Hospital and public-health labs keep asking us for an automated nucleic acid workstation: load blood tubes, shut the door, come back to purified samples and filled PCR plates. It will sell from our lab catalogue, about 200 a year, and should cost us no more than €15,000 to build. One run must handle 96 samples, in 13 mm tubes 75 to 100 mm long, with transfers up to 1 mL. Customers use prefilled magnetic-bead kits in standard ANSI/SLAS 96-well deep-well plates. A plate serves 16 samples, two per row, and each sample works through six neighbouring wells. The first and last of those must be heated; 1 mL should reach 70 °C within 12 minutes. Reagent vials (2 mL, 12.5 x 48 mm) and two PCR plates should stay near 8 °C in a 25 °C room.

It has to go through a 900 mm doorway and stand on a bench that leaves 1,550 mm of width. Shelves hang 1,200 mm above the bench, and nothing may hit them, even with the machine open. Keep it under 260 kg. It gets a normal 230 V socket and 1,000 W. The inside is disinfected with UV between runs. No direct UV may get out, opening the work area must stop the machine, and air from the extraction has to leave through a filter.

We have a decent general workshop: welding, machining, sheet work, plastics cutting, 3D printing and a paint line. Outside we can call on moulders, foundries, forming and extrusion firms, gear cutters, stampers and board assemblers, plus the usual motion and lab-component catalogues. Spend money where the pipetting needs it, and don't tie it up in tooling that 200 machines a year can't pay back.

---

## What 96 samples ask for

At 16 samples a plate, a run fills six deep-well plates. Three jobs follow: move liquid from 96 tubes, treat 96 wells with magnets, and set up two PCR plates. An extractor for one plate would be cheaper, but it would repeat its programme six times; at an assumed half hour each, that is three hours. I treat all 96 at once.

The extractor could hang on the pipetting gantry. Its two frames weigh about 12 kg and their drives and guides several more, on top of the gantry's estimated 25 kg. I fix it in its own cabin at the right and bring the plates to it. One carriage carries all six plates sideways and steps them under the magnets, within 485 mm of travel. The first and sixth wells lie 5 x 9 = 45 mm apart, so the same screw does both jobs.

## Reaching the deck

A forward cantilever with an 8 kg head 500 mm out would load its carriages with 8 x 9.81 x 0.5 = 39 N m. A beam carried at both ends avoids that. It runs on two rails 1,100 mm apart under the roof. The aluminium beam is 20 x 105 mm, and the head bends it 80 x 1,210³ / (48 x 69,000 x 1.93 million) = 0.02 mm.

A steel rail on one face of an aluminium beam acts as a bimetal strip: by estimate, 10 K would bow it 0.9 mm. A 40 x 10 mm steel bar on the other face balances it.

Travel is 985 mm across, 490 mm front to back and 150 mm down. The head hangs lower than the cabin's roof, so it crosses to the right only with the gantry forward.

Both belt axes use a 0.55 N m closed-loop stepper, a 3:1 belt stage and a pulley that moves 100 mm a turn: 0.55 x 3 x 2π / 0.1 = 104 N. I count on 100 N peak and 50 N continuous. At 2 m/s² the gantry needs 50 N plus friction; the head at 3 m/s² needs 24 N. One cross shaft pulls both ends of the gantry, so it cannot rack freely. At peak load the 10 mm shaft twists enough for the far end to lag about 0.2 mm, which disappears at rest.

## Four channels at 18 mm

Eight channels at well pitch would need pipettors under 9 mm wide. The bought 1 mL units are 17 mm wide, so four stand at a fixed 18 mm pitch. That meets every tube in a rack and every second well, with no spreading mechanism. Their carriers are 24 mm wide, so two face the other two in stagger. A 6 mm piston with 36 mm stroke displaces 1,018 µL.

Each channel weighs about 0.3 kg, or 3 N. Its screw drive gives 30 N continuous and 55 N peak, leaving most of it for pressing on tips.

## Ninety-six spindles from six motors

Each sample needs a spinning sleeve with a magnet that enters and leaves it. Ninety-six motors are out of the question; gears fit the plate's own grid. Eighteen teeth of module 0.5 make a 9 mm pitch circle, exactly the well pitch, so each row of eight spindles meshes with itself. A plate's two rows of spindles lie 54 mm apart. A 90-tooth wheel midway has a centre distance of (45 + 9) / 2 = 27 mm and drives both.

The motor's 0.45 N m becomes 0.09 N m at the spindles, at up to 3,000 rpm. Counting 0.085 N m per bank, each row's first tooth carries 0.0425 / 0.0045 = 9.4 N. With a form factor of 0.4 the acetal wheel sees 9.4 / (5 x 0.5 x 0.4) = 9 MPa. Acetal runs dry against the brass spindles, and neither disturbs the magnets. Between spindles, though, brass runs on brass and would wear dry: a grease that stays in the gear boxes, or acetal teeth on every second spindle, must be proven before release. Bearings of 8 mm leave about 1 mm of aluminium between seats.

Sleeves and magnets have separate lifts on shared rails, so their relative motion collects beads, releases them and finally pushes the sleeves off. Ninety-six sleeves gripping with about 3 N need 288 N, and the sleeve lift also holds its frame, under 12 x 9.81 = 118 N; each ball screw gives 400 N continuous and 750 N peak. Ball screws run back under weight, so both have brakes.

## Heat under the wells, cold beside them

Flat heaters would touch round-bottomed wells at points. Milled aluminium bars cup them 9.5 mm deep instead. All 24 heaters at 12 W draw 12 A at 24 V; with the cooler's 3.3 A that exceeds the 14.6 A supply. The lysis and elution columns therefore heat in turn, at 6 A. The carriage's screw gives 120 N continuous, against about 5 N to accelerate 5.2 kg at 1 m/s², plus friction.

Vials and PCR plates stand on a cold plate with two Peltier cells. Foam separates it from the heat sink, and condensate drains to a box whose level switch stops the cooler.

## A cabinet without expensive tools

The frame is welded 30 x 30 x 2 mm tube, with laser-cut and folded covers. A 10 mm routed aluminium deck carries every station. An injection mould for the 1,370 mm wide door might cost €150,000, or €150 a door over five years. I vacuum form door and fascia in ABS and rout their openings. Precision plates are milled from aluminium plate, and pipettors, rails, motors and supplies are bought.

The door swings up on two steel arms. Its front corner passes 156 mm from a pivot at 877 mm, so it peaks at 1,033 mm. Open, two 90 N gas springs on a 132 mm lever give 24 N m, against 13 kg acting an estimated 0.19 m out, also 24 N m. If one spring loses gas, the other's 12 N m cannot hold the door, and it would fall on the user. The left spring is therefore bought with a locking tube round its rod. Once the door is fully open, the tube tips under the spring's body and can bear the whole 24 N m, as 24 / 0.132 = 182 N, without any gas; the door then settles about 15 mm at its edge. To shut it, the user lifts the door a little and presses the tube straight.

## Wiring that moves, and doors that stop it

Energy chains follow both gantry axes and the carriage. The gantry chains bend at 38 mm, 7.6 times their thickest cable. An axis board in the head keeps the motor leads short.

Two guard locks hold the main door while the machine runs. Their contacts open two relays in series that cut motor power and UV. The power button cuts them too, but nobody in a fright would look for it, so a red latching stop button with a 40 mm head sits left of the lamps on the fascia. Its two contacts open the same two relays. A logic rail, taken off ahead of the relays, keeps the controllers awake, so a run can resume. The waste door has two switches of its own, which cut the UV lamps and pause the run.

## Building and servicing it

The deck is fitted out on the bench with carriage, extractor, cabin and cooler, then slides in over the electrics from the front. The rail beams follow, on shims peeled until both rails lie level with the deck. The finished gantry hangs on them. Fascia, covers, door and roof come next, and the rear panel with its filter last. In service the rear panel unscrews, the cabin's front pulls off its magnets, and bin and condensate box draw out at the front.

## Check against the brief

- 96 samples and the given tubes: met, with six racks of 16 and 13.5 mm bores. Tips clear the longest tubes by 432 - 400 = 32 mm, and their 150 mm stroke passes the tubes' floor at 300 mm.
- 1 mL transfers: to be tested; the pipettor is rated for 1 mL, but its 1,018 µL stroke leaves little for the give of the air above the liquid.
- Kit plates: footprint met, with six nests of 128.16 x 85.88 mm for the standard's largest 128.01 x 85.73 mm near the corners, where they hold the plate; the fit of the wells in the heating bars is to be tested with the kits' own plates.
- 70 °C within 12 minutes: to be tested; I estimate 9.
- Near 8 °C: to be tested.
- Doorway and width: met, 811 mm of 900 deep over filter and trim, 1,376 mm of 1,550 wide over the mains inlet.
- Shelf: met, 1,033 mm of 1,200 with the door at its highest.
- Mass: met, about 220 kg of 260, to be confirmed on a scale.
- Power: met. Motors at their supply's full 350 W, heat and cooling at 242 W and electronics near 50 W make 642 W, or 755 W of 1,000 from the socket at 85 % efficiency.
- UV disinfection: to be tested; the dose from two lamps over the deck, one in the cabin and one over the waste must be measured in the shadows too.
- No direct UV outside: to be tested with a meter; laps and shields cover the seams.
- Stop on opening: to be tested on the first machine; the locks' contacts cut motor power.
- Filtered air: to be tested with smoke; the hood is sealed to the panel that carries fan and filter.
- €15,000: not costed. Formed skins, six spin motors and bought pipettors serve it, but parts and labour must be priced before release.
- 200 a year: not shown. The processes need no costly tools, but the workshop's hours per machine are still to be worked out.

Some weak spots remain. The channels do not spread, and the gantry has little room between its front stop and the cabin, so not all four reach every reagent vial, though at least two do. They have no brakes: with power cut, only the motors' detent and the screws' friction hold them. Each must resist 3 x 5 / (2π) = 2.4 N mm; if a trial shows slipping, brakes must be added. Plate nests are not keyed, so a plate can go in backwards and swap lysis with elution; the head's camera must be made to check the cut corners before each run. The door's locking tube catches only at the end of the swing; short of that, a spring that loses gas still lets the door fall. That hazard stays open until a rod brake that grips at any angle is fitted. The large covers' edges must be brushed by hand.

design.py (build123d, millimetres) builds the pieces and their assembly, and ends with product, the parts list, where each made piece names the folder of its shop programs. Its other words: bodies: what moves as one, the first standing still; joins: how the copies of a body hold; joints: a tree, each at 0 in the pose drawn; stops: copies that meet at the end of a range; loops: pins that close a linkage; couples: gears, screws, belts and cables; cables: drawn only; order: each copy with the way it comes from, and how far; show: about six seconds of the product at work; yearly: how many are made in a year; spec: the ratings, loads, sizes and flows of such a product; drives: what moves each axis; tools: tool points with their payload. Part 1 of 6:

FILE: design.py
"""Nucleic acid workstation: a four-channel pipetting gantry and a 96-spindle magnetic bead extractor in one cabinet."""
import math
from functools import cache

from build123d import *


UP, DOWN, LEFT, RIGHT, FRONT, BACK = (0, 0, 1), (0, 0, -1), (-1, 0, 0), (1, 0, 0), (0, -1, 0), (0, 1, 0)
BOTH = (-1, 1)
ON = (Align.CENTER, Align.CENTER, Align.MIN)
CUT = Mode.SUBTRACT
PITCH = {2.5: 0.45, 3: 0.5, 4: 0.7, 5: 0.8, 6: 1, 12: 1.75}
CLEAR = {2.5: 2.9, 3: 3.4, 4: 4.5, 5: 5.5, 6: 6.6}
CAP_HEAD = {2.5: 4.5, 3: 5.5, 4: 7, 5: 8.5, 6: 10}
COUNTERBORE = {2.5: 5.2, 3: 6.2, 4: 8, 5: 9.5, 6: 11}
KEY = {2.5: 2, 3: 2.5, 4: 3, 5: 4, 6: 5}
STANDARD = {"Cap": "ISO4762", "Button": "ISO7380", "Sunk": "ISO10642", "Set": "ISO4026"}
RIVET_NUT = {4: (6.1, 7), 5: (7.1, 8.5)}  # hole, and length when set
CLINCH_NUT, CLINCH_SHANK = {3: (4.2, 6.35, 1.5), 4: (5.4, 7.9, 2)}, 1.4  # hole, body and its height
LEAD_IN, DRILL_POINT = 0.3, 1 / math.tan(math.radians(118 / 2))


def facing(point, up, across=None):
    """A place at a point, with its z along up and its x along across."""
    return Location(Plane(point, across or (UP if abs(up[0]) > 0.9 else RIGHT), up))


def grid(xs, ys, z=0):
    return [(x, y, z) for x in xs for y in ys]


def about(half):
    return (-half, half)


def row(pitch, count):
    """Evenly spaced places about 0."""
    return [pitch * (k - (count - 1) / 2) for k in range(count)]


class Screws:
    """Like screws on one body. Their heads bear at the points, seen from each of the places, and look along up. Set screws, shoulder screws and all that ride on an axis go in with thread locker."""
    sets = []

    def __init__(self, head, d, length, places, points, up=UP, body="frame"):
        self.head, self.d, self.length, self.body = head, d, length, body
        self.places = [place * facing(p, up) for place in (places if isinstance(places, list) else [places]) for p in points]
        self.piece = f"{head} screw M{d}x{length}"
        first = sum(len(s.places) for s in Screws.sets if s.piece == self.piece)
        self.names = [f"{self.piece}-{first + k + 1}" for k in range(len(self.places))]
        Screws.sets.append(self)


class Nuts:
    """Threaded inserts in thin walls: rivet nuts stand in the face that a screw enters, clinch nuts on the one that it leaves, grip below its place."""
    sets, length = [], 6

    def __init__(self, kind, d, places, grip, hosts, body="frame"):
        self.kind, self.d, self.hosts, self.body, self.piece = kind, d, hosts, body, f"{kind} nut M{d}"
        self.hole = (RIVET_NUT if kind == "Rivet" else CLINCH_NUT)[d][0]
        self.places = [place * Pos(0, 0, -grip) for place in places]
        first = sum(len(s.places) for s in Nuts.sets if s.piece == self.piece)
        self.names = [f"{self.piece}-{first + k + 1}" for k in range(len(places))]
        Nuts.sets.append(self)


class Studs:
    """The threaded ends of bought parts, which go into tapped holes as screws do."""

    def __init__(self, d, length, places):
        self.d, self.length, self.places = d, length, places


def some(name, *numbers):
    return [f"{name}-{k}" for k in numbers]


class Rail:
    """A size of profile rail: section, screw pattern, carriage and the carriage's tapped holes."""

    def __init__(self, width, high, pitch, rows, screw, seat, height, gap, block, holes, thread, deep):
        self.width, self.high, self.pitch, self.rows, self.screw, self.seat = width, high, pitch, rows, screw, seat
        self.height, self.gap, self.block, self.thread, self.deep = height, gap, block, thread, deep
        self.taps = [(x, y) for x in about(holes[0] / 2) for y in about(holes[1] / 2)]

    def holes(self, length):
        return grid(row(self.pitch, int((length - 15) // self.pitch) + 1), self.rows, self.seat)

    def heads(self, grip):
        return [(x, y, self.height + grip) for x, y in self.taps]

    def buffers(self, blocks, ends, side, body="frame", large=False):
        """Screws for buffer sleeves beside the rail, where each block arrives after (way, travel)."""
        d, high = (LARGE_BUFFER_D, LARGE_BUFFER_H) if large else (BUFFER_D, SMALL_BUFFER_H if self.width < 10 else BUFFER_H)
        screw = ("Button", 4, high + 8) if large else ("Cap", 3, high + 6)
        return Screws(*screw, blocks, [(way * (travel + (self.block[0] + d) / 2), side * (self.width + d + 0.6) / 2, high) for way, travel in ends], body=body)


class Motor:
    """A NEMA frame: side, length, bolt square, screw, pilot and shaft."""

    def __init__(self, side, length, square, screw, pilot, shaft):
        self.side, self.length, self.square, self.screw, self.pilot, self.shaft = side, length, square, screw, pilot, shaft

    def holes(self, z):
        return grid(about(self.square / 2), about(self.square / 2), z)


# ---- Bought families
RAIL_9 = Rail(9, 6.5, 20, [0], 3, 3, 10, 2, (40, 20), (16, 15), 3, 3.5)  # MGN9H
RAIL_15 = Rail(15, 10, 40, [0], 3, 5.5, 16, 4, (59, 32), (25, 25), 3, 4)  # MGN15H
LIFT_RAIL = Rail(15, 12.5, 60, [0], 3, 8, 24, 4.5, (57, 34), (26, 26), 4, 6)  # EGH15CA: each carriage bears 100 N m of pitch
RAIL_21 = Rail(37, 11, 50, about(11), 4, 6, 21, 3, (59, 54), (19, 31), 5, 6)  # wide series, size 21
NEMA_11 = Motor(28, 40, 23, 2.5, 22, 5)
NEMA_17 = Motor(42, 48, 31, 3, 22, 5)
NEMA_23 = Motor(56, 54, 47.14, 4, 38.1, 8)
MOTOR_FLANGE, MOTOR_SHAFT, BRAKE_D, BRAKE_L = 5, 21, 42, 32
PULLEY_L, BELT_AT, BELT_W, SET_SCREW_AT, HUB_WALL = 20, 13, 9, 4, 4  # from the hub's end
LONG_BELT_T, SHORT_BELT_T, SHORT_SPAN = 2.2, 1.3, 118.5  # HTD 5M and HTD 3M
BELT_PULLEY_D, SMALL_PULLEY_D, BIG_PULLEY_D, BELT_TEETH, BIG_TEETH = 30.69, 18.34, 56.54, 20, 60
SHAFT_D, FLAT, FLAT_L, IDLER_L = 10, 0.4, 6, 14
BEARING_6000, BEARING_688, BEARING_MR85 = (10, 26, 8), (8, 16, 5), (5, 8, 2.5)
SEATS = {BEARING_6000: 25.98, BEARING_688: 15.99, BEARING_MR85: 8.02}  # N7; the thin rings are bonded with retaining compound
SHORT_STANDOFF, LONG_STANDOFF, STANDOFF_STUD, GROMMET, DECK_WAY_D, LEAD_WAY_D = 10, 40, 6, (30, 20, 10), 30, 6.4
SENSOR_SEAT, FAN_T, BUFFER_D, BUFFER_H, SMALL_BUFFER_H = 3, 25, 8, 10, 6
LARGE_BUFFER_D, LARGE_BUFFER_H = 12, 12  # these stop gantry and head from full speed
COLLAR_H, COLLAR_D, SMALL_GROMMET_D, DOWEL_D, DOWEL_L, DOWEL_SLIP, CATCH_D, CATCH_T = 8, 35, 10, 4, 16, 4.02, 8, 3
CHAIN_W, CHAIN_H, CHAIN_R, CHAIN_END_L, CHAIN_FLOOR, CHAIN_SPARE, SMALL_CHAIN_R, SMALL_CHAIN_Z = 26, 10, 38, 20, 2.5, 5, 18, 8  # energy chains, 7 x 20 and 7 x 7 inside; no cable in them bends under 7.5 diameters
CHAIN_HOLES, SMALL_CHAIN_HOLES = grid([-CHAIN_END_L / 2], about(5), CHAIN_FLOOR), grid((-15, -23), [0], CHAIN_FLOOR)
SLAS_L, SLAS_W, WELL, COLUMNS, ROWS = 127.76, 85.48, 9, 12, 8  # ANSI/SLAS 1 and 4 microplate
SLAS_R, SLAS_FLANGE = 3.18, 2.41  # ANSI/SLAS 1 corner radius, and ANSI/SLAS 3 short flange
WELLS = [(x, y) for x in row(WELL, COLUMNS) for y in row(WELL, ROWS)]

# ---- Cabinet
WIDTH, DEPTH, HEIGHT, CORNER_R, SKIN, LINER_T = 1370, 790, 890, 25, 1.5, 1.2
CASTOR_H, CASTOR_X, CASTOR_Y, CASTOR_BOLTS, CASTOR_PLATE_T, CASTOR_TRAIL, WHEEL_D = 70, 455, 20.5, 48, 2.5, 23, 50
BODY_Z = CASTOR_H - SKIN
TUBE, TUBE_WALL, FOOT_PLATE_T = 30, 2, 6  # frame
POST_X, FRONT_Y, MID_Y, REAR_Y, ROOF_Y = 665, 83.5, 400, 773.5, 210
INNER_X, FRAME_FRONT, FRAME_REAR, SIDE_Y = POST_X - TUBE / 2, FRONT_Y - TUBE / 2, REAR_Y + TUBE / 2, (FRONT_Y + REAR_Y) / 2
BASE_Z, FRAME_TOP, DECK_Z, DECK_T = CASTOR_H + FOOT_PLATE_T, 870, 290, 10
LOW_Z, BEARER_Z, ROOF_Z = BASE_Z + TUBE / 2, DECK_Z - DECK_T - TUBE / 2, FRAME_TOP - TUBE / 2
FLOOR_Z, TRAY_X = BASE_Z + TUBE + SKIN, INNER_X - 2
FOOT_X, FOOT_Y, LIFT_SOCKET_X = 555, 28.5, 613
POST_HOLES_Z, LINER_HOLES_Z, FASCIA_HOLES_Z, CROSS_HOLE_X, TRAY_HOLES_X = (175, 500, 800), (420, 780), (130, 220), 330, (-590, -130, 130, 590)
SIDE_FRONT, SIDE_FLANGE, SEAM_X, TOP_FRONT = FRAME_FRONT - LONG_STANDOFF - SKIN, 35, 643, 173
SIDE_SLOTS = [(380, 558, 98), (560, 558, 98), (470, 421, 130)]  # y, z and length
LEDGE_Z, LEDGE_W, LINER_TOP, LINER_Y, BACK_LINER_X, BACK_LINER_TOP = 400, 48, 822, 668, (-625, 160), 653
EXHAUST_X, EXHAUST_Z, EXHAUST_BOLTS, FILTER_T, FILTER_BOLTS, FILTER_GRIP = 385, 546, 105, 18.5, 132, 11
INLET_Y, INLET_Z, LAN_YS = 720, 175, (640, 590)
ROOF_ANGLE_L, ROOF_FRONT, APRON_X, APRON_Z, REAR_XS = 1200, ROOF_Y - TUBE / 2, 470, 822, row(280, 4)
DECK_FRONT, DECK_WING_X, DECK_STEP_X, FRONT_GUTTER_Y = 27, WIDTH / 2 - 3, 275, (32, 44)  # the deck reaches over the fascia to the door

ORIGIN = Pos(0, 0, 0)
POSTS_AT = [Pos(x, y, BASE_Z) for x in about(POST_X) for y in (FRONT_Y, REAR_Y)]
MID_POSTS_AT = [Pos(x, MID_Y, DECK_Z - DECK_T) for x in about(POST_X)]
CROSS_TUBES_AT = [Pos(0, y, z) for z in (LOW_Z, BEARER_Z) for y in (FRONT_Y, REAR_Y)]
SIDE_TUBES_AT = [Pos(x, SIDE_Y, z) for z, xs in ((ROOF_Z, about(POST_X)), (LOW_Z, (-POST_X, 0, POST_X)), (BEARER_Z, (-POST_X, -100, 240, POST_X))) for x in xs]
ROOF_TUBES_AT = [Pos(0, y, ROOF_Z) for y in (ROOF_Y, REAR_Y)]
FOOT_PLATES_AT = [Pos(sx * POST_X, y, BASE_Z - FOOT_PLATE_T / 2) * Rot(180 * (y > MID_Y), 180 * (sx < 0), 0) for sx in (1, -1) for y in (FRONT_Y, REAR_Y)]
CASTORS_AT = [Pos(sx * CASTOR_X, y, CASTOR_H) * Rot(0, 0, 180 * (sx < 0)) for sx in (1, -1) for y in (FRONT_Y + CASTOR_Y, REAR_Y - CASTOR_Y)]
FEET_AT = [Pos(x, y, 0) for x in (FOOT_X, -FOOT_X) for y in (FRONT_Y + FOOT_Y, REAR_Y - FOOT_Y)]
LIFT_SOCKETS_AT = [Pos(x, y, CASTOR_H - 7.5) for x in (LIFT_SOCKET_X, -LIFT_SOCKET_X) for y in (FRONT_Y + CASTOR_Y, REAR_Y - CASTOR_Y)]
FLOOR_AT, DECK_AT = Pos(0, 0, FLOOR_Z), Pos(0, 0, DECK_Z)
LEFT_COVER_AT, RIGHT_COVER_AT = [Pos(x, 0, 0) for x in about(WIDTH / 2)]
LEFT_LINER_AT, RIGHT_LINER_AT = [Pos(x, 0, 0) for x in about(INNER_X)]
TOP_AT, REAR_AT, BACK_LINER_AT = Pos(0, 0, HEIGHT), Pos(0, DEPTH, 0), Pos(0, LINER_Y, DECK_Z)
EXHAUST_AT = facing((EXHAUST_X, DEPTH, EXHAUST_Z), FRONT)
FILTER_AT = facing((EXHAUST_X, DEPTH + SKIN, EXHAUST_Z), BACK)
INLET_AT = facing((-WIDTH / 2, INLET_Y, INLET_Z), LEFT, BACK)
LANS_AT = [facing((-WIDTH / 2, y, INLET_Z), LEFT, BACK) for y in LAN_YS]
COVER_STANDOFFS_AT = [facing((x, FRAME_FRONT, z), FRONT) for x in about(POST_X) for z in POST_HOLES_Z[1:]]
ROOF_LAMPS_AT, LONG_LAMP_L, SHORT_LAMP_L = [facing((x, ROOF_Y, FRAME_TOP - TUBE), DOWN) for x in about(250)], 340, 130

CASTOR_SCREWS = Screws("Button", 6, 8, CASTORS_AT, grid(about(CASTOR_BOLTS / 2), about(CASTOR_BOLTS / 2), -CASTOR_PLATE_T), DOWN)
FLOOR_SCREWS = Screws("Button", 5, 10, FLOOR_AT, grid(TRAY_HOLES_X, (FRONT_Y, REAR_Y)))
DECK_SCREWS = Screws("Sunk", 5, 20, DECK_AT, grid(TRAY_HOLES_X, (FRONT_Y, REAR_Y)))
COVER_FOOT_SCREWS = Screws("Button", 4, 6, ORIGIN, grid(about(POST_X), (FRONT_Y + 40, REAR_Y - 40), BODY_Z), DOWN)
COVER_FRONT_SCREWS = Screws("Button", 4, 8, COVER_STANDOFFS_AT, [(0, 0, LONG_STANDOFF + SKIN)])
REAR_SCREWS = Screws("Button", 4, 10, REAR_AT, [(x, SKIN, z) for x in about(POST_X) for z in POST_HOLES_Z] + [(x, SKIN, z) for z in (ROOF_Z, LOW_Z) for x in REAR_XS], BACK)
LINER_SCREWS = [Screws("Button", 4, 8, ORIGIN, [(s * (INNER_X - LINER_T), y, z) for y in (FRONT_Y, MID_Y) for z in LINER_HOLES_Z], (-s, 0, 0)) for s in BOTH]
BACK_LINER_SCREWS = Screws("Button", 4, 8, BACK_LINER_AT, grid((-560, -240, 80), [12], LINER_T))
EXHAUST_SCREWS = Screws("Cap", 4, 30, EXHAUST_AT, grid(about(EXHAUST_BOLTS / 2), about(EXHAUST_BOLTS / 2), FAN_T))
FILTER_SCREWS = Screws("Cap", 4, 16, FILTER_AT, grid(about(FILTER_BOLTS / 2), about(FILTER_BOLTS / 2), FILTER_GRIP))
INLET_SCREWS = Screws("Button", 3, 8, INLET_AT, grid(about(20), [0], 3))
ROOF_LAMP_SCREWS = Screws("Button", 4, 10, ROOF_LAMPS_AT, grid(about(LONG_LAMP_L / 2 - 6), [0], 2))
ROOF_ANGLE_SCREWS = Screws("Button", 4, 8, ORIGIN, grid(row(320, 4), [ROOF_FRONT - SKIN], ROOF_Z), FRONT)

# ---- Door
DOOR_DEPTH, DOOR_WALL, DOOR_LOW, DOOR_STEP, DOOR_TUBE, DOOR_RAILS_Z, DOOR_FRAME_X = 23.5, 3.7, 283, 354, 20, (380, 872), 638
STEP_X, STEP_LEAN, DOOR_EDGE_R = 290, 20, 8
DOOR_OUTLINE = [(-WIDTH / 2, DOOR_LOW, 12), (STEP_X, DOOR_LOW, 22), (STEP_X + STEP_LEAN, DOOR_STEP, 22), (WIDTH / 2, DOOR_STEP, 12), (WIDTH / 2, HEIGHT, CORNER_R), (-WIDTH / 2, HEIGHT, CORNER_R)]
WINDOW_W, WINDOW_H, WINDOW_Z, PANE_T, PANE_LAP, TRIM_H, TRIM_X = 1164, 369, 612.5, 4, 18, 4, (-672, 300)
PIVOT_Y, PIVOT_Z, DOOR_OPEN, STOP_R, ARM_T, PAD_T, PIVOT_D, PIVOT_L, PIVOT_THREAD, BUSH_D = 155, 877, 85, 30, 5, 6, 8, 8, 11, 10
STRUT_FOOT_Z, STRUT_ARM, STRUT_LEAN, BALL_RISE, STRUT_PAD_T = 470, 150, 14, 11, 12  # the springs' moment follows the door's within 3 N m, which their friction holds
LOCK_TUBE_D, LOCK_TUBE_BORE, LOCK_TUBE_LOW, LOCK_TUBE_END = 21, 19.4, 38, 252  # from the left gas spring's lower ball; it clears the gantry's end screws by 1.5, and the open spring's tube by 3
PAD_BOLTS, PAD_SLOT = 66, 2.5  # the pads slide across the frame, and are set to the door's width
LOCK, LOCK_X, LOCK_Y, LOCK_FOOT_T, KEY_T, KEY_BOLTS, KEY_DEEP = (30, 35, 105), 620, 70, 4, 3, 24, 20  # at the door's closing edge
LIP, LIP_X, LIP_GAP = (40, 20, 2.5), (SIDE_FLANGE + 2 - WIDTH / 2, 280), 4  # an angle inside the door laps over the deck, and keeps the UV light in
STRUT_TOP_Y, STRUT_TOP_Z = PIVOT_Y + STRUT_ARM * math.sin(math.radians(STRUT_LEAN)), PIVOT_Z - STRUT_ARM * math.cos(math.radians(STRUT_LEAN))
STRUT_WAY = Vector(0, STRUT_TOP_Y - MID_Y, STRUT_TOP_Z - STRUT_FOOT_Z)
DOOR_BACK = DOOR_WALL + DOOR_TUBE

DOOR_AT = facing((0, DOOR_DEPTH, 0), FRONT)
PANE_AT = facing((0, DOOR_WALL + PANE_T, WINDOW_Z), FRONT)
TRIM_AT = facing((sum(TRIM_X) / 2, 0, DOOR_STEP - 1), FRONT)
LIP_AT = Pos(0, DOOR_WALL, DECK_Z + LIP_GAP)
DOOR_RAILS_AT = [Pos(0, DOOR_WALL + DOOR_TUBE / 2, z) for z in DOOR_RAILS_Z]
STILES_AT = [Pos(x, DOOR_WALL + DOOR_TUBE / 2, sum(DOOR_RAILS_Z) / 2) for x in about(DOOR_FRAME_X - DOOR_TUBE / 2)]
ARMS_AT = [Pos(x, PIVOT_Y, PIVOT_Z) for x in about(DOOR_FRAME_X + ARM_T / 2)]
BROW_AT = Pos(0, DOOR_BACK, HEIGHT)
PADS_AT = [Pos(s * POST_X, PIVOT_Y - STOP_R / 2, FRAME_TOP) * Rot(0, 0, 180 * (s > 0)) for s in BOTH]
PIVOTS_AT = [facing((s * (INNER_X - PAD_T), y, PIVOT_Z), (-s, 0, 0)) for s in BOTH for y in (PIVOT_Y, PIVOT_Y - STOP_R)]
BUSHES_AT = [facing((s * (DOOR_FRAME_X + ARM_T), PIVOT_Y, PIVOT_Z), (-s, 0, 0)) for s in BOTH]
STRUT_PADS_AT = [facing((s * INNER_X, MID_Y, STRUT_FOOT_Z), (-s, 0, 0)) for s in BOTH]
STRUT_FEET_AT = [facing((s * DOOR_FRAME_X, MID_Y, STRUT_FOOT_Z), (-s, 0, 0), STRUT_WAY) for s in BOTH]
STRUT_TOPS_AT = [foot * Pos(STRUT_WAY.length, 0, 0) for foot in STRUT_FEET_AT]
LOCKS_AT = [Pos(x, LOCK_Y, DECK_Z) for x in about(LOCK_X)]
KEYS_AT = [Pos(x, DOOR_BACK, DOOR_RAILS_Z[0]) for x in about(LOCK_X)]

BROW_SCREWS = Screws("Button", 4, 8, BROW_AT, grid(row(360, 4), [SKIN], DOOR_RAILS_Z[1] - HEIGHT), BACK, "door")
PAD_SCREWS = [Screws("Cap", 5, 16, at, grid([0], about(PAD_BOLTS / 2), PAD_T)) for at in PADS_AT]
STRUT_PAD_SCREWS = [Screws("Sunk", 5, 20, at, grid(about(22), [0], STRUT_PAD_T)) for at in STRUT_PADS_AT]
LOCK_SCREWS = Screws("Cap", 4, 12, LOCKS_AT, grid(about(8), [LOCK[1] + 12], LOCK_FOOT_T))
KEY_SCREWS = Screws("Button", 4, 10, KEYS_AT, grid(about(KEY_BOLTS / 2), [KEY_T]), BACK, "door")

# ---- Fascia
FASCIA_DEPTH, FASCIA_WALL, RECESS, GAP = 45, 2.5, 30, 3
FASCIA_TOP, SHIELD_Y, SHIELD_FOOT = DECK_Z - DECK_T - 1, FASCIA_DEPTH + 0.5, 20
FASCIA_OUTLINE = [(-WIDTH / 2, BODY_Z, 10), (WIDTH / 2, BODY_Z, 10), (WIDTH / 2, DOOR_STEP - GAP, 10), (STEP_X + STEP_LEAN + GAP, DOOR_STEP - GAP, 20), (STEP_X + GAP, FASCIA_TOP, 24), (-WIDTH / 2, FASCIA_TOP, 10)]
PILLAR_X, CREASE_X, CREASE_LEAN, BLEND, EDGE_R, FORM_DRAFT = -580, 244, 14.5, 45, 5, 3
WASTE_OPENING = [(-373, 88, 5), (-129, 88, 5), (-87, 246, 5), (-373, 246, 5)]
WASTE_X, WASTE_Z, WASTE_W, WASTE_H, WASTE_TRAVEL, HANDLE_X, TRACK_W, TRACK_H, GROOVE_DEEP = -230, 167, 310, 172, 230, -354, 9, 9, 4
LAMP_X, LAMP_ZS, LAMP_BARREL, BUTTON_Z, BUTTON_BARREL, USB_X, USB_Z, SOCKET_BARREL = -424, (227, 196.5, 166), 16, 118, 30, 307, 110, 25
STOP_X, STOP_Z, STOP_BARREL, STOP_DEEP, STOP_D = -476, 190, 22, 45, 40  # emergency stop; the recess keeps its head from being knocked in a doorway
SCREEN_X, SCREEN_Z, BEZEL_W, BEZEL_H, BEZEL_T, ACTIVE_W, ACTIVE_H, DISPLAY_W, DISPLAY_H, DISPLAY_Y, VESA = 500, 188, 295, 231, 20, 246, 185, 279, 209, 3, 100
SCREEN_NOTCH = [(SCREEN_X + s * (BEZEL_W / 2 + 4), z, 10) for s, z in ((-1, BODY_Z - 12), (1, BODY_Z - 12), (1, SCREEN_Z + BEZEL_H / 2 + 4), (-1, SCREEN_Z + BEZEL_H / 2 + 4))]
WASTE_CABIN_X, WASTE_CABIN_Y, WASTE_T, WASTE_LIP, WELD_GAP = (-369, -151), (46, 438), 1, 7, 0.2
SHORT_PEG_XS, FASCIA_LUG, FASCIA_LUG_Y = (-460, 172), (20, 20), 58
BIN_W, BIN_L, BIN_H, BIN_X, DRIP_BOX_W, DRIP_BOX_H, DRIP_BOX_X, GUIDE_X = 145, 388, 128, -294.5, 52, 70, -187, -217.5  # bin and condensate box reach from the door to the rear wall
WASTE_LAMP_X, WASTE_LAMP_Y, WASTE_LEAD_Z, HOSE_Y, HOSE_Z = -260, 228, 268, 230, 222
HOSE_BORE, HOSE_D, HOSE_GROMMET_D, LEVEL_Y, LEVEL_Z, LEVEL_D, LEVEL_L = 6, 9, 13, 290, 158, 12, 50  # the level switch answers when the box is 70 % full

FASCIA_AT = facing((0, FASCIA_DEPTH, 0), FRONT)
FASCIA_PEGS_AT = [facing((x, FRAME_FRONT, z), FRONT) for x in about(POST_X) for z in FASCIA_HOLES_Z]
SHORT_PEGS_AT = [facing((x, FRAME_FRONT, LOW_Z), FRONT) for x in SHORT_PEG_XS]
FASCIA_LUGS_AT = [Pos(x, 0, DECK_Z - DECK_T) for x in SHORT_PEG_XS]
SHIELD_AT = Pos(0, SHIELD_Y, DECK_Z)
WASTE_DOOR_AT = facing((WASTE_X, RECESS + FASCIA_WALL + TRACK_W / 2, WASTE_Z), FRONT)
HANDLE_AT = WASTE_DOOR_AT * Pos(HANDLE_X - WASTE_X, 0, SKIN / 2)
TRACKS_AT = [Pos(WASTE_X + WASTE_TRAVEL / 2, RECESS + FASCIA_WALL + TRACK_W / 2, WASTE_Z + z) * Rot(0, turn, 0) for z, turn in ((-WASTE_H / 2, 0), (WASTE_H / 2 + 0.4, 180))]
LAMPS_AT = [facing((LAMP_X, RECESS, z), FRONT) for z in LAMP_ZS]
BUTTON_AT, USB_AT = facing((LAMP_X, RECESS, BUTTON_Z), FRONT), facing((USB_X, 0, USB_Z), FRONT)
STOP_AT = facing((STOP_X, RECESS, STOP_Z), FRONT)
SCREEN_AT = facing((SCREEN_X, 0, SCREEN_Z), FRONT)
SCREEN_PLATE_AT = facing((SCREEN_X, FRAME_FRONT, SCREEN_Z), FRONT)
SCREEN_STANDOFFS_AT = [facing((SCREEN_X + x, SIDE_FRONT, SCREEN_Z + z), BACK) for x in about(VESA / 2) for z in about(VESA / 2)]
BIN_AT, DRIP_BOX_AT = [Pos(x, sum(WASTE_CABIN_Y) / 2, FLOOR_Z + WASTE_T) for x in (BIN_X, DRIP_BOX_X)]
HOSE_GROMMET_AT, SMALL_GROMMET_AT = facing((WASTE_CABIN_X[1] - WASTE_T, HOSE_Y, HOSE_Z), RIGHT), facing((WASTE_LAMP_X, WASTE_CABIN_Y[1] - WASTE_T, WASTE_LEAD_Z), BACK)
LEVEL_SWITCH_AT = facing((WASTE_CABIN_X[1] - WASTE_T, LEVEL_Y, LEVEL_Z), LEFT)
SWITCH_BLOCK_AT = Pos(-379, 47, FLOOR_Z)
WASTE_SENSORS_AT = [SWITCH_BLOCK_AT * facing((0, 0, z), FRONT, UP) for z in (7, 32)]

FASCIA_SCREWS = Screws("Cap", 4, 12, FASCIA_PEGS_AT, [(0, 0, -TUBE_WALL)], DOWN)
SHORT_PEG_SCREWS = Screws("Cap", 4, 12, SHORT_PEGS_AT, [(0, 0, -TUBE_WALL)], DOWN)
FASCIA_LUG_SCREWS = Screws("Sunk", 4, 20, FASCIA_LUGS_AT, [(0, FASCIA_LUG_Y, DECK_T)])  # from above, through the open door
SHIELD_SCREWS = Screws("Button", 4, 8, SHIELD_AT, grid((320, 480, 640), [12], LINER_T))
WASTE_CABIN_SCREWS = Screws("Cap", 4, 8, FLOOR_AT, grid([GUIDE_X], (115, 265, 415), WASTE_T))  # their heads guide bin and box
HANDLE_SCREWS = Screws("Button", 3, 8, HANDLE_AT, grid([0], about(22), -SKIN), DOWN, "waste door")
SWITCH_BLOCK_SCREWS = Screws("Button", 4, 8, SWITCH_BLOCK_AT, grid([0], (58, 72), -SKIN), DOWN)
WASTE_SENSOR_SCREWS = Screws("Cap", 3, 8, WASTE_SENSORS_AT, [(0, 0, SENSOR_SEAT)])
SCREEN_SCREWS = Screws("Button", 4, 8, SCREEN_STANDOFFS_AT, [(0, 0, LONG_STANDOFF + SKIN)])
SCREEN_PLATE_SCREWS = Screws("Button", 4, 8, ORIGIN, [(x, FRAME_FRONT - SKIN, z) for x, z in ((CROSS_HOLE_X, LOW_Z), (CROSS_HOLE_X, BEARER_Z), (POST_X, POST_HOLES_Z[0]))], FRONT)

# ---- Gantry: Y rails under the roof
Y_TRAVEL, Y_RAIL_X, Y_BEAM_W, Y_BEAM_T, Y_BEAM_FRONT, LONG_RAIL_L, Y_RAIL_Y = 490, 550, 40, 16, 50, 660, 390
Y_BEAM_Z = FRAME_TOP - TUBE - Y_BEAM_T
Y_SHAFT_Y, Y_SHAFT_Z, Y_SPAN, PLATE_T, Y_MOTOR_OFFSET, IDLER_BOLTS = 738, 816, 650, 10, 14, 32
Y_PLATE_X = Y_RAIL_X + Y_BEAM_W / 2
Y_PULLEY_X = Y_PLATE_X + PLATE_T + PULLEY_L
Y_BELT_X, Y_FIX_Z = Y_PULLEY_X + BELT_AT, Y_BEAM_Z + Y_BEAM_T / 2
Y_MOTOR_DROP = math.sqrt(SHORT_SPAN**2 - Y_MOTOR_OFFSET**2)
HANGER_Y, HANGER_L, HANGER_T, Y_BLOCK_GAP, HANGER_Z = 628, 141, 20, 80, Y_BEAM_Z - RAIL_15.height
Y_CLAMP_Z, JAW_T, JAW_SCREW_Y, JAW_SCREW_X = Y_SHAFT_Z - BELT_PULLEY_D / 2, 6, 8.5, 10
SHIM_T, Y_PIN_YS = 3, (150, 410, 650)  # the shims are peeled until both rails lie level with the deck
Y_CHAIN_X, Y_CHAIN_Y, U_TURN_R, RISER_Y, STRIP_X, CHAIN_SHELF_Y = -504, 650, 17, 749, (-527, -440), (578, 665)  # the chain bends toward the rear, clear of the roof tubes
ROOF_RUN_Z = FRAME_TOP + SKIN + CHAIN_H / 2
SHELF_RUN_Z = ROOF_RUN_Z - 2 * CHAIN_R

Y_BEAMS_AT = [Pos(x, 0, Y_BEAM_Z) for x in about(Y_RAIL_X)]
Y_RAILS_AT = [facing((x, Y_RAIL_Y, Y_BEAM_Z), DOWN, BACK) for x in about(Y_RAIL_X)]
Y_BLOCKS_AT = [rail * Pos(HANGER_Y - Y_RAIL_Y + y, 0, 0) for rail in Y_RAILS_AT for y in about(Y_BLOCK_GAP / 2)]
Y_PLATES_AT = [facing((s * Y_PLATE_X, Y_SHAFT_Y, Y_SHAFT_Z), (s, 0, 0)) for s in BOTH]
Y_BEARINGS_AT = [at * Pos(0, 0, PLATE_T - BEARING_6000[2]) for at in Y_PLATES_AT]
Y_INNER_PLATES_AT = [facing((s * (Y_PLATE_X - Y_BEAM_W), Y_SHAFT_Y, Y_SHAFT_Z), (-s, 0, 0)) for s in BOTH]  # a second bearing takes the moment of each overhung pulley
Y_INNER_BEARINGS_AT = [at * Pos(0, 0, PLATE_T - BEARING_6000[2]) for at in Y_INNER_PLATES_AT]
SHIMS_AT = [Pos(x, y, FRAME_TOP - TUBE - SHIM_T) for x in about(Y_RAIL_X) for y in (ROOF_Y, REAR_Y)]
Y_PINS_AT = [Pos(x + (RAIL_15.width + DOWEL_D) / 2, y, Y_BEAM_Z + 1 - RAIL_15.gap) for x in about(Y_RAIL_X) for y in Y_PIN_YS]
Y_SHAFT_AT = facing((0, Y_SHAFT_Y, Y_SHAFT_Z), RIGHT)
Y_BIG_PULLEY_AT, Y_SPACER_AT = [facing((s * (Y_PLATE_X + PLATE_T), Y_SHAFT_Y, Y_SHAFT_Z), (s, 0, 0)) for s in BOTH]
Y_PULLEYS_AT = [facing((s * Y_PULLEY_X, Y_SHAFT_Y, Y_SHAFT_Z), (s, 0, 0), DOWN) for s in BOTH]
Y_MOTOR_AT = facing((-Y_PLATE_X, Y_SHAFT_Y + Y_MOTOR_OFFSET, Y_SHAFT_Z - Y_MOTOR_DROP), LEFT, DOWN)
Y_SMALL_PULLEY_AT = Y_MOTOR_AT * Pos(0, 0, PLATE_T)
Y_SHORT_BELT_AT = facing((Y_SMALL_PULLEY_AT * Pos(0, 0, BELT_AT)).position, LEFT, (0, -Y_MOTOR_OFFSET, Y_MOTOR_DROP))
Y_IDLER_PLATES_AT = [facing((s * Y_PLATE_X, Y_SHAFT_Y - Y_SPAN, Y_SHAFT_Z), (s, 0, 0)) for s in BOTH]
IDLER_SPACER_L = Y_BELT_X - IDLER_L / 2 - Y_PLATE_X - PLATE_T
Y_IDLERS_AT = [at * Pos(0, 0, Y_BELT_X - Y_PLATE_X) for at in Y_IDLER_PLATES_AT]
Y_BELTS_AT = [facing((x, Y_SHAFT_Y, Y_SHAFT_Z), RIGHT, FRONT) for x in about(Y_BELT_X)]
HANGERS_AT = [Pos(s * Y_RAIL_X, HANGER_Y, HANGER_Z) * Rot(0, 0, 180 * (s < 0)) for s in BOTH]
Y_JAWS_AT = [facing((s * Y_BELT_X, HANGER_Y, Y_CLAMP_Z), UP, (0, -s, 0)) for s in BOTH]
Y_SENSOR_AT = facing((14 - Y_RAIL_X, 717.5, Y_BEAM_Z), DOWN, FRONT)
STRIP_AT = Pos(0, 0, FRAME_TOP)
STRIP_GROMMET_AT = STRIP_AT * Pos(Y_CHAIN_X + 2 * U_TURN_R + 1, RISER_Y - 4, 0)
Y_CHAIN_ENDS_AT = [facing((Y_CHAIN_X, y, z - CHAIN_H / 2), UP, BACK) for y, z in ((Y_CHAIN_Y - Y_TRAVEL / 2, ROOF_RUN_Z), (Y_CHAIN_Y, SHELF_RUN_Z))]
CHAIN_SHELF_AT = Pos(Y_BEAM_W / 2 - Y_RAIL_X, 0, SHELF_RUN_Z - CHAIN_H / 2 - SKIN)

Y_BEAM_SCREWS = Screws("Cap", 6, 16, ORIGIN, grid(about(Y_RAIL_X), (ROOF_Y, REAR_Y), FRAME_TOP - TUBE + TUBE_WALL))
STRIP_SCREWS = Screws("Button", 4, 8, STRIP_AT, grid([Y_CHAIN_X], (ROOF_Y, REAR_Y), SKIN))
Y_CHAIN_SCREWS = [Screws("Sunk", 3, 6, at, CHAIN_HOLES, body=body) for at, body in zip(Y_CHAIN_ENDS_AT, ("frame", "gantry"))]
CHAIN_SHELF_SCREWS = Screws("Button", 4, 8, CHAIN_SHELF_AT, grid([SKIN], [HANGER_Y - y for y in (10, Y_BLOCK_GAP / 2)], 8.5), RIGHT, "gantry")
Y_RAIL_SCREWS = [Screws("Cap", 3, 12, at, RAIL_15.holes(LONG_RAIL_L)) for at in Y_RAILS_AT]
Y_PLATE_SCREWS, Y_INNER_PLATE_SCREWS = [[Screws("Sunk", 5, 20, at, grid([Y_FIX_Z - Y_SHAFT_Z], about(15), PLATE_T)) for at in places] for places in (Y_PLATES_AT, Y_INNER_PLATES_AT)]
Y_IDLER_PLATE_SCREWS = [Screws("Cap", 5, 20, at, grid([Y_FIX_Z - Y_SHAFT_Z], about(IDLER_BOLTS / 2), PLATE_T)) for at in Y_IDLER_PLATES_AT]
Y_IDLER_SCREWS = [Screws("Cap", 6, 50, at, [(0, 0, IDLER_L / 2)]) for at in Y_IDLERS_AT]
Y_MOTOR_SCREWS = Screws("Cap", 4, 14, Y_MOTOR_AT, NEMA_23.holes(-MOTOR_FLANGE), DOWN)
HANGER_SCREWS = Screws("Cap", 3, 20, Y_BLOCKS_AT, RAIL_15.heads(16.5), body="gantry")
Y_JAW_SCREWS = Screws("Cap", 3, 14, Y_JAWS_AT, grid(about(JAW_SCREW_X), [JAW_SCREW_Y], JAW_T), body="gantry")
Y_SENSOR_SCREW = Screws("Cap", 3, 8, Y_SENSOR_AT, [(0, 0, SENSOR_SEAT)])
Y_BUFFERS = RAIL_15.buffers([at * Pos(Y_BLOCK_GAP / 2, 0, 0) for at in Y_BLOCKS_AT[::2]], [(-1, Y_TRAVEL + Y_BLOCK_GAP / 2), (1, Y_BLOCK_GAP / 2)], -1, large=True)
Y_PULLEY_SCREWS = [Screws("Set", 4, 5, at, [(SHAFT_D / 2 - flat + 5, 0, SET_SCREW_AT)], RIGHT, "Y shaft") for flat, at in zip((FLAT, FLAT, 0), (Y_BIG_PULLEY_AT, *Y_PULLEYS_AT))]  # the last bears on the round, to square the gantry
Y_MOTOR_PULLEY_SCREW = Screws("Set", 4, 4, Y_SMALL_PULLEY_AT, [(NEMA_23.shaft / 2 + HUB_WALL, 0, SET_SCREW_AT)], RIGHT, "Y rotor")

# ---- X beam
X_TRAVEL, BEAM_L, BEAM_T, BEAM_H, BEAM_Y, BEAM_Z = 985, 1200, 20, 105, 686, 655
X_RAIL_Z, X_RAIL_X, X_RAIL_L, X_BLOCKS_X = 688, -16, 1150, (-545, -455)
X_STOP_W, X_STOP_H, BUMPER_D, BUMPER_L = 14, 20, 12, 12
X_STOP_X = X_BLOCKS_X[1] + X_TRAVEL + RAIL_21.block[0] / 2 + BUMPER_L + X_STOP_W / 2
X_BELT_Z, X_PULLEY_X, X_SPAN, BRIDGE_H, BRIDGE_T, END_PLATE_Y = 738, 575, 1150, 27, 6, (668, 706)  # drive
X_BELT_Y, BELT_SLACK, BEAM_MARK_X = BEAM_Y - PULLEY_L + BELT_AT, 6, 42
CHAIN_TRAY_X, CHAIN_TRAY_Y, X_CHAIN_Y, X_CHAIN_X, TRAY_RUN_Z = (-495, 395), (BEAM_Y + BEAM_T, 743), 726, -462, 704  # the chain runs behind the beam, and bends toward the left
X_PIN_XS, TRAY_SCREW_Z, TRAY_SCREW_SEAT = [x - 32 for x in row(100, 11)], 712, 4.5
BALANCE_BAR = (1100, 10, 40)  # as much steel behind the beam as the rail puts before it, so that warmth does not bow it

BEAM_AT = Pos(0, BEAM_Y, BEAM_Z)
END_PLATES_AT = [Pos(x, BEAM_Y, BEAM_Z) for x in about((BEAM_L + PLATE_T) / 2)]
X_RAIL_AT = facing((X_RAIL_X, BEAM_Y, X_RAIL_Z), FRONT)
X_BLOCKS_AT = [X_RAIL_AT * Pos(x - X_RAIL_X, 0, 0) for x in X_BLOCKS_X]
X_STOP_AT = facing((X_STOP_X, BEAM_Y, X_RAIL_Z), FRONT)
BUMPER_AT = X_STOP_AT * facing((-X_STOP_W / 2, 0, X_STOP_H - BUMPER_D / 2), LEFT)  # midway between the stop's screws, so that both bear the blow
X_SHAFT_AT = facing((X_PULLEY_X, BEAM_Y - PULLEY_L, X_BELT_Z), BACK, UP)
X_BEARINGS_AT = [X_SHAFT_AT * Pos(0, 0, z) for z in (PULLEY_L, PULLEY_L + BEAM_T - BEARING_6000[2])]
X_BIG_PULLEY_AT = facing((X_PULLEY_X, BEAM_Y + BEAM_T + PULLEY_L, X_BELT_Z), FRONT, UP)
X_MOTOR_AT = facing((X_PULLEY_X - SHORT_SPAN, BEAM_Y + BEAM_T + BRIDGE_H, X_BELT_Z), FRONT)
X_SMALL_PULLEY_AT = X_MOTOR_AT * Pos(0, 0, BRIDGE_H - PULLEY_L)
X_SHORT_BELT_AT = X_SMALL_PULLEY_AT * Pos(0, 0, BELT_AT)
X_IDLER_AT = facing((X_PULLEY_X - X_SPAN, X_BELT_Y, X_BELT_Z), FRONT)
X_IDLER_NUT_AT = facing((X_PULLEY_X - X_SPAN, BEAM_Y + BEAM_T, X_BELT_Z), BACK)
X_JAW_AT = facing((sum(X_BLOCKS_X) / 2, X_BELT_Y, X_BELT_Z - BELT_PULLEY_D / 2), UP, LEFT)
CHAIN_TRAY_AT = Pos(0, 0, TRAY_RUN_Z - CHAIN_H / 2 - SKIN)
BALANCE_BAR_AT = facing((X_RAIL_X, BEAM_Y + BEAM_T, BEAM_Z + BALANCE_BAR[2] / 2), BACK)
X_CHAIN_ENDS_AT = [facing((X_CHAIN_X + x, X_CHAIN_Y, TRAY_RUN_Z - CHAIN_H / 2 + z), UP, LEFT) for x, z in ((X_TRAVEL / 2, 0), (0, 2 * CHAIN_R))]
X_PINS_AT = [facing((x, BEAM_Y + 0.5 - RAIL_21.gap, X_RAIL_Z - (RAIL_21.width + DOWEL_D) / 2), BACK) for x in X_PIN_XS]

X_RAIL_SCREWS = Screws("Cap", 4, 14, X_RAIL_AT, RAIL_21.holes(X_RAIL_L), body="gantry")
END_SCREWS = [Screws("Cap", 5, 20, at, [(s * PLATE_T / 2, BEAM_T / 2, z) for z in (10, 38, 62)], (s, 0, 0), "gantry") for s, at in zip(BOTH, END_PLATES_AT)]
HANG_SCREWS = Screws("Cap", 5, 16, ORIGIN, grid(about((BEAM_L + PLATE_T) / 2), (HANGER_Y + 46, HANGER_Y + 63), HANGER_Z - HANGER_T + 5), body="gantry")
X_STOP_SCREWS = Screws("Cap", 4, 25, X_STOP_AT, grid([0], about(11), 16), body="gantry")
X_MOTOR_SCREWS = Screws("Cap", 4, 10, X_MOTOR_AT, NEMA_23.holes(-MOTOR_FLANGE), DOWN, "gantry")
BRIDGE_SCREWS = Screws("Cap", 6, 40, X_MOTOR_AT, [(-36, 14, 0), (-36, -14, 0), (0, -36, 0)], DOWN, "gantry")
X_IDLER_SCREW = Screws("Cap", 6, 45, X_IDLER_AT, [(0, 0, IDLER_L / 2)], body="gantry")
X_JAW_SCREWS = Screws("Cap", 3, 14, X_JAW_AT, grid(about(JAW_SCREW_X), [JAW_SCREW_Y], JAW_T), body="head")
X_BUFFERS = [RAIL_21.buffers([X_BLOCKS_AT[0]], [(-1, 0)], side, "gantry", large=True) for side in BOTH]
BUMPER_STUD = Studs(4, STANDOFF_STUD, [BUMPER_AT])
CHAIN_TRAY_SCREWS = Screws("Cap", 4, 20, ORIGIN, grid(X_PIN_XS[1:-1], [BEAM_Y + TRAY_SCREW_SEAT], TRAY_SCREW_Z), FRONT, "gantry")
BALANCE_SCREWS = Screws("Sunk", 5, 20, BALANCE_BAR_AT, grid(row(RAIL_21.pitch, 22), [0], BALANCE_BAR[1]), body="gantry")
X_CHAIN_SCREWS = [Screws("Sunk", 3, 6, at, CHAIN_HOLES, body=body) for at, body in zip(X_CHAIN_ENDS_AT, ("gantry", "head"))]
X_PULLEY_SCREWS = [Screws("Set", 4, 5, at, [(SHAFT_D / 2 - FLAT + 5, 0, SET_SCREW_AT)], RIGHT, "X shaft") for at in (X_BIG_PULLEY_AT, X_SHAFT_AT)]
X_MOTOR_PULLEY_SCREW = Screws("Set", 4, 4, X_SMALL_PULLEY_AT, [(NEMA_23.shaft / 2 + HUB_WALL, 0, SET_SCREW_AT)], RIGHT, "X rotor")

# ---- Pipetting head, from the middle of its row of nozzles
HEAD_AT = Pos(-458, 602, 0)
COVER_T, COVER_X, COVER_Y, COVER_Z, LEG_X, STEP_Z, HEAD_LAMP_X, HEAD_LAMP_Z, LAMP_PITCH = 2, (-138, 74), -57, (438, 784), -23, 550, -84, 666, 51
BACK_Y, BACK_LEFT, BACK_LOW, BACK_STEP_Z, X_SENSOR_X, X_SENSOR_Z, CABLE_NOTCH_X, CHAIN_ARM_X = 53, -154, 420, 515, -122, 768, (-8, 24), (4, 44)
CHANNEL_PITCH, Z_TRAVEL, PLUNGER_TRAVEL, PISTON_D, Z_LEAD = 18, 150, 36, 6, 5
CHANNEL_PLATE_X, CHANNEL_PLATE_T, CHANNEL_PLATE_Z, Z_RAIL_L, Z_RAIL_Z, MOTOR_DECK_T = 60, 8, (520, 733), 200, 628, 6
CARRIER_X, CARRIER_W, CARRIER_Z, Z_SCREW_X, Z_BLOCK_Z, Z_SCREW_L, PIPETTOR_HOLES_Z = (17, 50), 24, (683, 724), 35, 700, 195, (688, 717)
DATUM_RIB, DATUM_H, DATUM_ZS, PIPETTOR_RIB, ACCESS_D = (3, 1), 1.5, ((683, 687), (714, 720)), 12, 7  # rail, block and pipettor are each pushed against a milled edge, which aims the nozzle
NUT_FLANGE_T, NUT_BARREL, NUT_BOLTS = 4, 8, 14
PIPETTOR_X, PIPETTOR_Y, PIPETTOR_LOW, NOZZLE_Z, TIP_L, TIP_GRIP = 14, 8.5, 585, 519, 95, 8  # at the end of Z a 50 long tip reaches the floor of a deep well
SHELF_Z, SHELF_T, DRIP_TRAVEL, DRIP_RAIL_L, DRIP_SCREW_L, DRIP_Y, DRIP_Z, DRIP_BODY_X, LUG_X, LUG_T = 470, 8, 26, 80, 50, 28, 452, (-58, -32), -95, 6
EAR_L, EAR_W = 6, 14  # the shelf's ear carries the buffer that stops the drip tray at home

DIFFUSER_L, DIFFUSER_W, DIFFUSER_T, BOARD_T = 200, 30, 6, 1.6
AXIS_BOARD, POWER_BOARD, LAMP_BOARD = (190, 60), (160, 100), (200, 26)
AXIS_HOLES, POWER_HOLES = grid((-91, 0, 91), about(26)), grid(about(75), about(45)) + grid([-12], (-10, 25))
LAMP_HOLES = grid(row(94, 3), [0])


def numbered(name, xs, y):
    return {f"{name} {k}": (x, y) for k, x in enumerate(xs, 1)}


# Where the keyed sockets and terminals stand on the boards
AXIS_SOCKETS = {"24 V": (88, 12), "CAN in": (90, -2), "CAN out": (90, -13), "drives": (40, -24), "lamps": (62, -24), **numbered("pipettor", (-22, -10.5, 10.5, 22), -24),
                **numbered("motor", [21 * k - 73.5 for k in range(6)], 23), **numbered("home", [9.5 * k - 81 for k in range(6)], -24)}
POWER_SOCKETS = {"heat rail": (62, 43), "CAN in": (75, 10), "CAN out": (75, -1), "fascia lamps": (38, 44), "cooler sensors": (14, 44), "fans": (42, -43), "cooler": (60, -43),
                 **numbered("heaters", (-50, 2), -43), **numbered("thermistors", (-52, -16), 44)}
RELAY_SOCKETS = {"motor rail": (-73, -14), "CAN in": (75, 10), "CAN out": (75, -1), "UV lamps": (58, 43), "power button": (10, -44), "stop button": (-6, -44), **numbered("waste switch", (55.5, 66), -44), **numbered("door lock", (26, 43), -44),
                 **numbered("drive", [13 * k - 62 for k in range(4)], 43), **numbered("axis", (-3, 16, 35), 43)}
LAMP_SOCKET = (-12, 7)

SIDES_AT = [HEAD_AT * Rot(0, 0, turn) for turn in (180, 0)]
CHANNEL_PLATES_AT = [at * Pos(CHANNEL_PLATE_X, 0, CHANNEL_PLATE_Z[0]) for at in SIDES_AT]
CHANNEL_SEATS = (1.5 * CHANNEL_PITCH, -0.5 * CHANNEL_PITCH)
CHANNELS_AT = [SIDES_AT[side] * Pos(0, CHANNEL_SEATS[seat], 0) for side, seat in ((0, 0), (1, 1), (0, 1), (1, 0))]  # from the front
Z_RAILS_AT = [at * facing((CHANNEL_PLATE_X, 0, Z_RAIL_Z), LEFT) for at in CHANNELS_AT]
Z_BLOCKS_AT = [at * Pos(Z_BLOCK_Z - Z_RAIL_Z, 0, 0) for at in Z_RAILS_AT]
CARRIERS_AT = [at * Pos(Z_SCREW_X, 0, CARRIER_Z[1]) for at in CHANNELS_AT]
MOTOR_DECK_AT = HEAD_AT * Pos(0, 0, CHANNEL_PLATE_Z[1])
Z_MOTORS_AT = [at * facing((Z_SCREW_X, 0, CHANNEL_PLATE_Z[1] + MOTOR_DECK_T), DOWN) for at in CHANNELS_AT]
PIPETTORS_AT = [at * Pos(0, 0, NOZZLE_Z) for at in CHANNELS_AT]
Z_SENSORS_AT = [at * facing((CHANNEL_PLATE_X, 15.5, Z_BLOCK_Z), LEFT) for at in CHANNELS_AT]
Z_LEADS_AT = [at * Pos(18, 0, 4) for at in Z_SENSORS_AT]
LEAD_BUSHES_AT = [Pos(at.position.X, at.position.Y, CHANNEL_PLATE_Z[1]) for at in Z_LEADS_AT]
SHELF_AT = HEAD_AT * Pos(0, 0, SHELF_Z)
DRIP_RAIL_AT = HEAD_AT * facing((-64, -8, SHELF_Z), DOWN)
DRIP_BLOCK_AT = DRIP_RAIL_AT * Pos(19, 0, 0)
DRIP_MOTOR_AT = HEAD_AT * facing((LUG_X, DRIP_Y, DRIP_Z), RIGHT)
DRIP_NUT_AT = HEAD_AT * facing((DRIP_BODY_X[0], DRIP_Y, DRIP_Z), LEFT, BACK)
DRIP_SENSOR_AT = HEAD_AT * facing((-52, -24, SHELF_Z), DOWN)
X_SENSOR_AT = HEAD_AT * facing((X_SENSOR_X, BACK_Y + PLATE_T, X_SENSOR_Z), BACK, LEFT)
CAMERA_AT = HEAD_AT * Pos(-114, -34, SHELF_Z + SHELF_T)
HEAD_BOARD_AT = HEAD_AT * facing((-104, BACK_Y - SHORT_STANDOFF, 655), FRONT, UP)
HEAD_DIFFUSER_AT = HEAD_AT * facing((HEAD_LAMP_X, COVER_Y + COVER_T, HEAD_LAMP_Z), BACK, UP)
LAMP_STRIP_AT = HEAD_AT * facing((HEAD_LAMP_X, COVER_Y, HEAD_LAMP_Z), FRONT, UP)
CHAIN_ARM_AT = HEAD_AT * Pos(0, BACK_Y + PLATE_T, X_CHAIN_ENDS_AT[1].position.Z)

X_BLOCK_SCREWS = Screws("Cap", 5, 10, X_BLOCKS_AT, RAIL_21.heads(4.7), body="head")
X_CLAMP_SCREWS = Screws("Cap", 3, 16, X_JAW_AT, grid(about(4), [RAIL_21.height + PLATE_T - BEAM_Y + X_BELT_Y], -9), BACK, "head")
CHANNEL_PLATE_SCREWS = Screws("Sunk", 4, 20, HEAD_AT, [(x, BACK_Y + PLATE_T, z) for x in about(CHANNEL_PLATE_X + CHANNEL_PLATE_T / 2) for z in (548, 598, 645)], BACK, "head")
Z_RAIL_SCREWS = [Screws("Cap", 3, 8, at, RAIL_9.holes(Z_RAIL_L), body="head") for at in Z_RAILS_AT]
Z_SENSOR_SCREWS = [Screws("Cap", 3, 8, at, [(0, 0, SENSOR_SEAT)], body="head") for at in Z_SENSORS_AT]
CARRIER_SCREWS = [Screws("Cap", 3, 30, at, RAIL_9.heads(27), body=f"channel {k}") for k, at in enumerate(Z_BLOCKS_AT, 1)]
PIPETTOR_SCREWS = [Screws("Cap", 3, 30, at, [(-7, 0, z) for z in PIPETTOR_HOLES_Z], LEFT, f"channel {k}") for k, at in enumerate(CHANNELS_AT, 1)]
Z_NUT_SCREWS = [Screws("Cap", 3, 45, at, grid(about(NUT_BOLTS / 2), [0], CARRIER_Z[0] - CARRIER_Z[1]), DOWN, f"channel {k}") for k, at in enumerate(CARRIERS_AT, 1)]
Z_MOTOR_SCREWS = Screws("Cap", 2.5, 8, Z_MOTORS_AT, NEMA_11.holes(MOTOR_DECK_T - 1), body="head")
MOTOR_DECK_SCREWS = Screws("Cap", 4, 14, MOTOR_DECK_AT, grid(about(CHANNEL_PLATE_X + CHANNEL_PLATE_T / 2), about(40), MOTOR_DECK_T), body="head")
SHELF_SCREWS = Screws("Sunk", 4, 20, SHELF_AT, grid((-118, -45), [BACK_Y + PLATE_T], SHELF_T / 2), BACK, "head")
DRIP_RAIL_SCREWS = Screws("Cap", 3, 8, DRIP_RAIL_AT, RAIL_9.holes(DRIP_RAIL_L), body="head")
DRIP_TRAY_SCREWS = Screws("Cap", 3, 16, DRIP_BLOCK_AT, RAIL_9.heads(13), body="drip tray")
DRIP_MOTOR_SCREWS = Screws("Cap", 2.5, 8, DRIP_MOTOR_AT, NEMA_11.holes(LUG_T - 1), body="head")
DRIP_NUT_SCREWS = Screws("Cap", 3, 30, DRIP_NUT_AT, grid(about(NUT_BOLTS / 2), [0], DRIP_BODY_X[0] - DRIP_BODY_X[1]), DOWN, "drip tray")
LUG_SCREWS = Screws("Cap", 3, 14, SHELF_AT, grid([LUG_X + LUG_T / 2], (DRIP_Y - 18.5, DRIP_Y + 18.5), SHELF_T), body="head")
DRIP_SENSOR_SCREW = Screws("Cap", 3, 8, DRIP_SENSOR_AT, [(0, 0, SENSOR_SEAT)], body="head")
X_SENSOR_SCREW = Screws("Cap", 3, 8, X_SENSOR_AT, [(0, 0, SENSOR_SEAT)], body="head")
CHAIN_ARM_SCREWS = Screws("Button", 3, 8, HEAD_AT, grid([sum(CHAIN_ARM_X) / 2 + x for x in about(10)], [BACK_Y + PLATE_T + SKIN], 764), BACK, "head")
Z_BUFFERS = [RAIL_9.buffers([at], [(-1, Z_TRAVEL), (1, 0)], -1, "head") for at in Z_BLOCKS_AT]
DRIP_BUFFER = RAIL_9.buffers([DRIP_BLOCK_AT], [(-1, DRIP_TRAVEL), (1, 0)], 1, "head")
CAMERA_SCREWS = Screws("Cap", 3, 12, CAMERA_AT, grid(about(11), [0], -SHELF_T), DOWN, "head")
COVER_TOP_SCREWS = Screws("Button", 3, 8, HEAD_AT, grid((-110, 45), [BACK_Y + PLATE_T / 2], COVER_Z[1]), body="head")
COVER_SIDE_SCREWS = Screws("Button", 3, 8, HEAD_AT, [(COVER_X[1], BACK_Y + PLATE_T / 2, z) for z in (572, 768)], RIGHT, "head")

# ---- Plate carriage
CARRIAGE_X, FIELD_X, FIELD_Y, CARRIAGE_TRAVEL, CARRIAGE_LEAD = -74, 385, 490, 485, 8
BANK_XS, BANK_YS = row(150, 2), row(95, 3)  # a finger goes between the two columns of plates
BANKS = [(x, y) for x in BANK_XS for y in BANK_YS]
CARRIAGE_L, CARRIAGE_W, CARRIAGE_T, CARRIAGE_RAIL_X, CARRIAGE_RAIL_Y, CARRIAGE_BLOCK_X = 290, 296, 10, 170, 95, 48  # drive
FEED_Z, FEED_MOTOR_X, FEED_BRACKET_T, FEED_END_X, FEED_NUT_BOLTS, NUT_BRACKET_T = 8, 592, 8, 44, 16, 12
HEATED_COLUMNS, BAR_L, BAR_W, BAR_H, HEATER_T, HEAT_GAP, CORNER_SEAT, CORNER_IN, CORNER_WALL, CORNER_H, DEEP_PLATE_H = (0, 5, 6, 11), 76, 8.6, 17, 3, 2, 8, 9, 4, 18, 44
CORNER_SINK, NEST_PLAY, NEST_R, NEST_LEAD, NEST_LEAD_ANGLE, CUT_CORNER, WELL_W = 2, 0.2, 1.5, 2, 30, 5, 8.2
CUP_D, CUP_DEEP, CUP_PLAY, WELL_WALL, WELL_FUNNEL = 7.6, 9.5, 0.1, 0.6, 2  # the bars are formed round the wells' bottoms
BAR_SCREW_Z = 3.1 - CARRIAGE_T - HEAT_GAP  # their heads lie just inside the carriage
HEAT_CHAIN_X, HEAT_CHAIN_Y, HEAT_WINDOW_X = 120, 33, BANK_XS[1] - 3 * WELL

CARRIAGE_AT = Pos(CARRIAGE_X, FIELD_Y, DECK_Z + RAIL_15.height)
CARRIAGE_RAILS_AT = [Pos(CARRIAGE_RAIL_X, FIELD_Y + y, DECK_Z) for y in about(CARRIAGE_RAIL_Y)]
CARRIAGE_BLOCKS_AT = [rail * Pos(CARRIAGE_X - CARRIAGE_RAIL_X + x, 0, 0) for rail in CARRIAGE_RAILS_AT for x in about(CARRIAGE_BLOCK_X)]
NESTS_AT = [CARRIAGE_AT * Pos(x, y, CARRIAGE_T) for x, y in BANKS]
HEATERS_AT = [nest * Pos(row(WELL, COLUMNS)[k], 0, HEAT_GAP) for nest in NESTS_AT for k in HEATED_COLUMNS]
CORNERS_AT = [nest * Pos(sx * SLAS_L / 2, sy * SLAS_W / 2, 0) * Rot(0, 0, 90 * k) for nest in NESTS_AT for k, (sx, sy) in enumerate(((1, 1), (-1, 1), (-1, -1), (1, -1)))]
HEAT_FIXED_AT = [Pos(CARRIAGE_X + HEAT_CHAIN_X + CARRIAGE_TRAVEL / 2, FIELD_Y + y, DECK_Z) for y in about(HEAT_CHAIN_Y + 2 * SMALL_CHAIN_R)]
HEAT_MOVING_AT = [CARRIAGE_AT * facing((HEAT_CHAIN_X, y, 0), DOWN) for y in about(HEAT_CHAIN_Y)]
FEED_MOTOR_AT = facing((FEED_MOTOR_X, FIELD_Y, DECK_Z + FEED_Z), LEFT)
FEED_END_AT = facing((FEED_END_X, FIELD_Y, DECK_Z + FEED_Z), RIGHT)
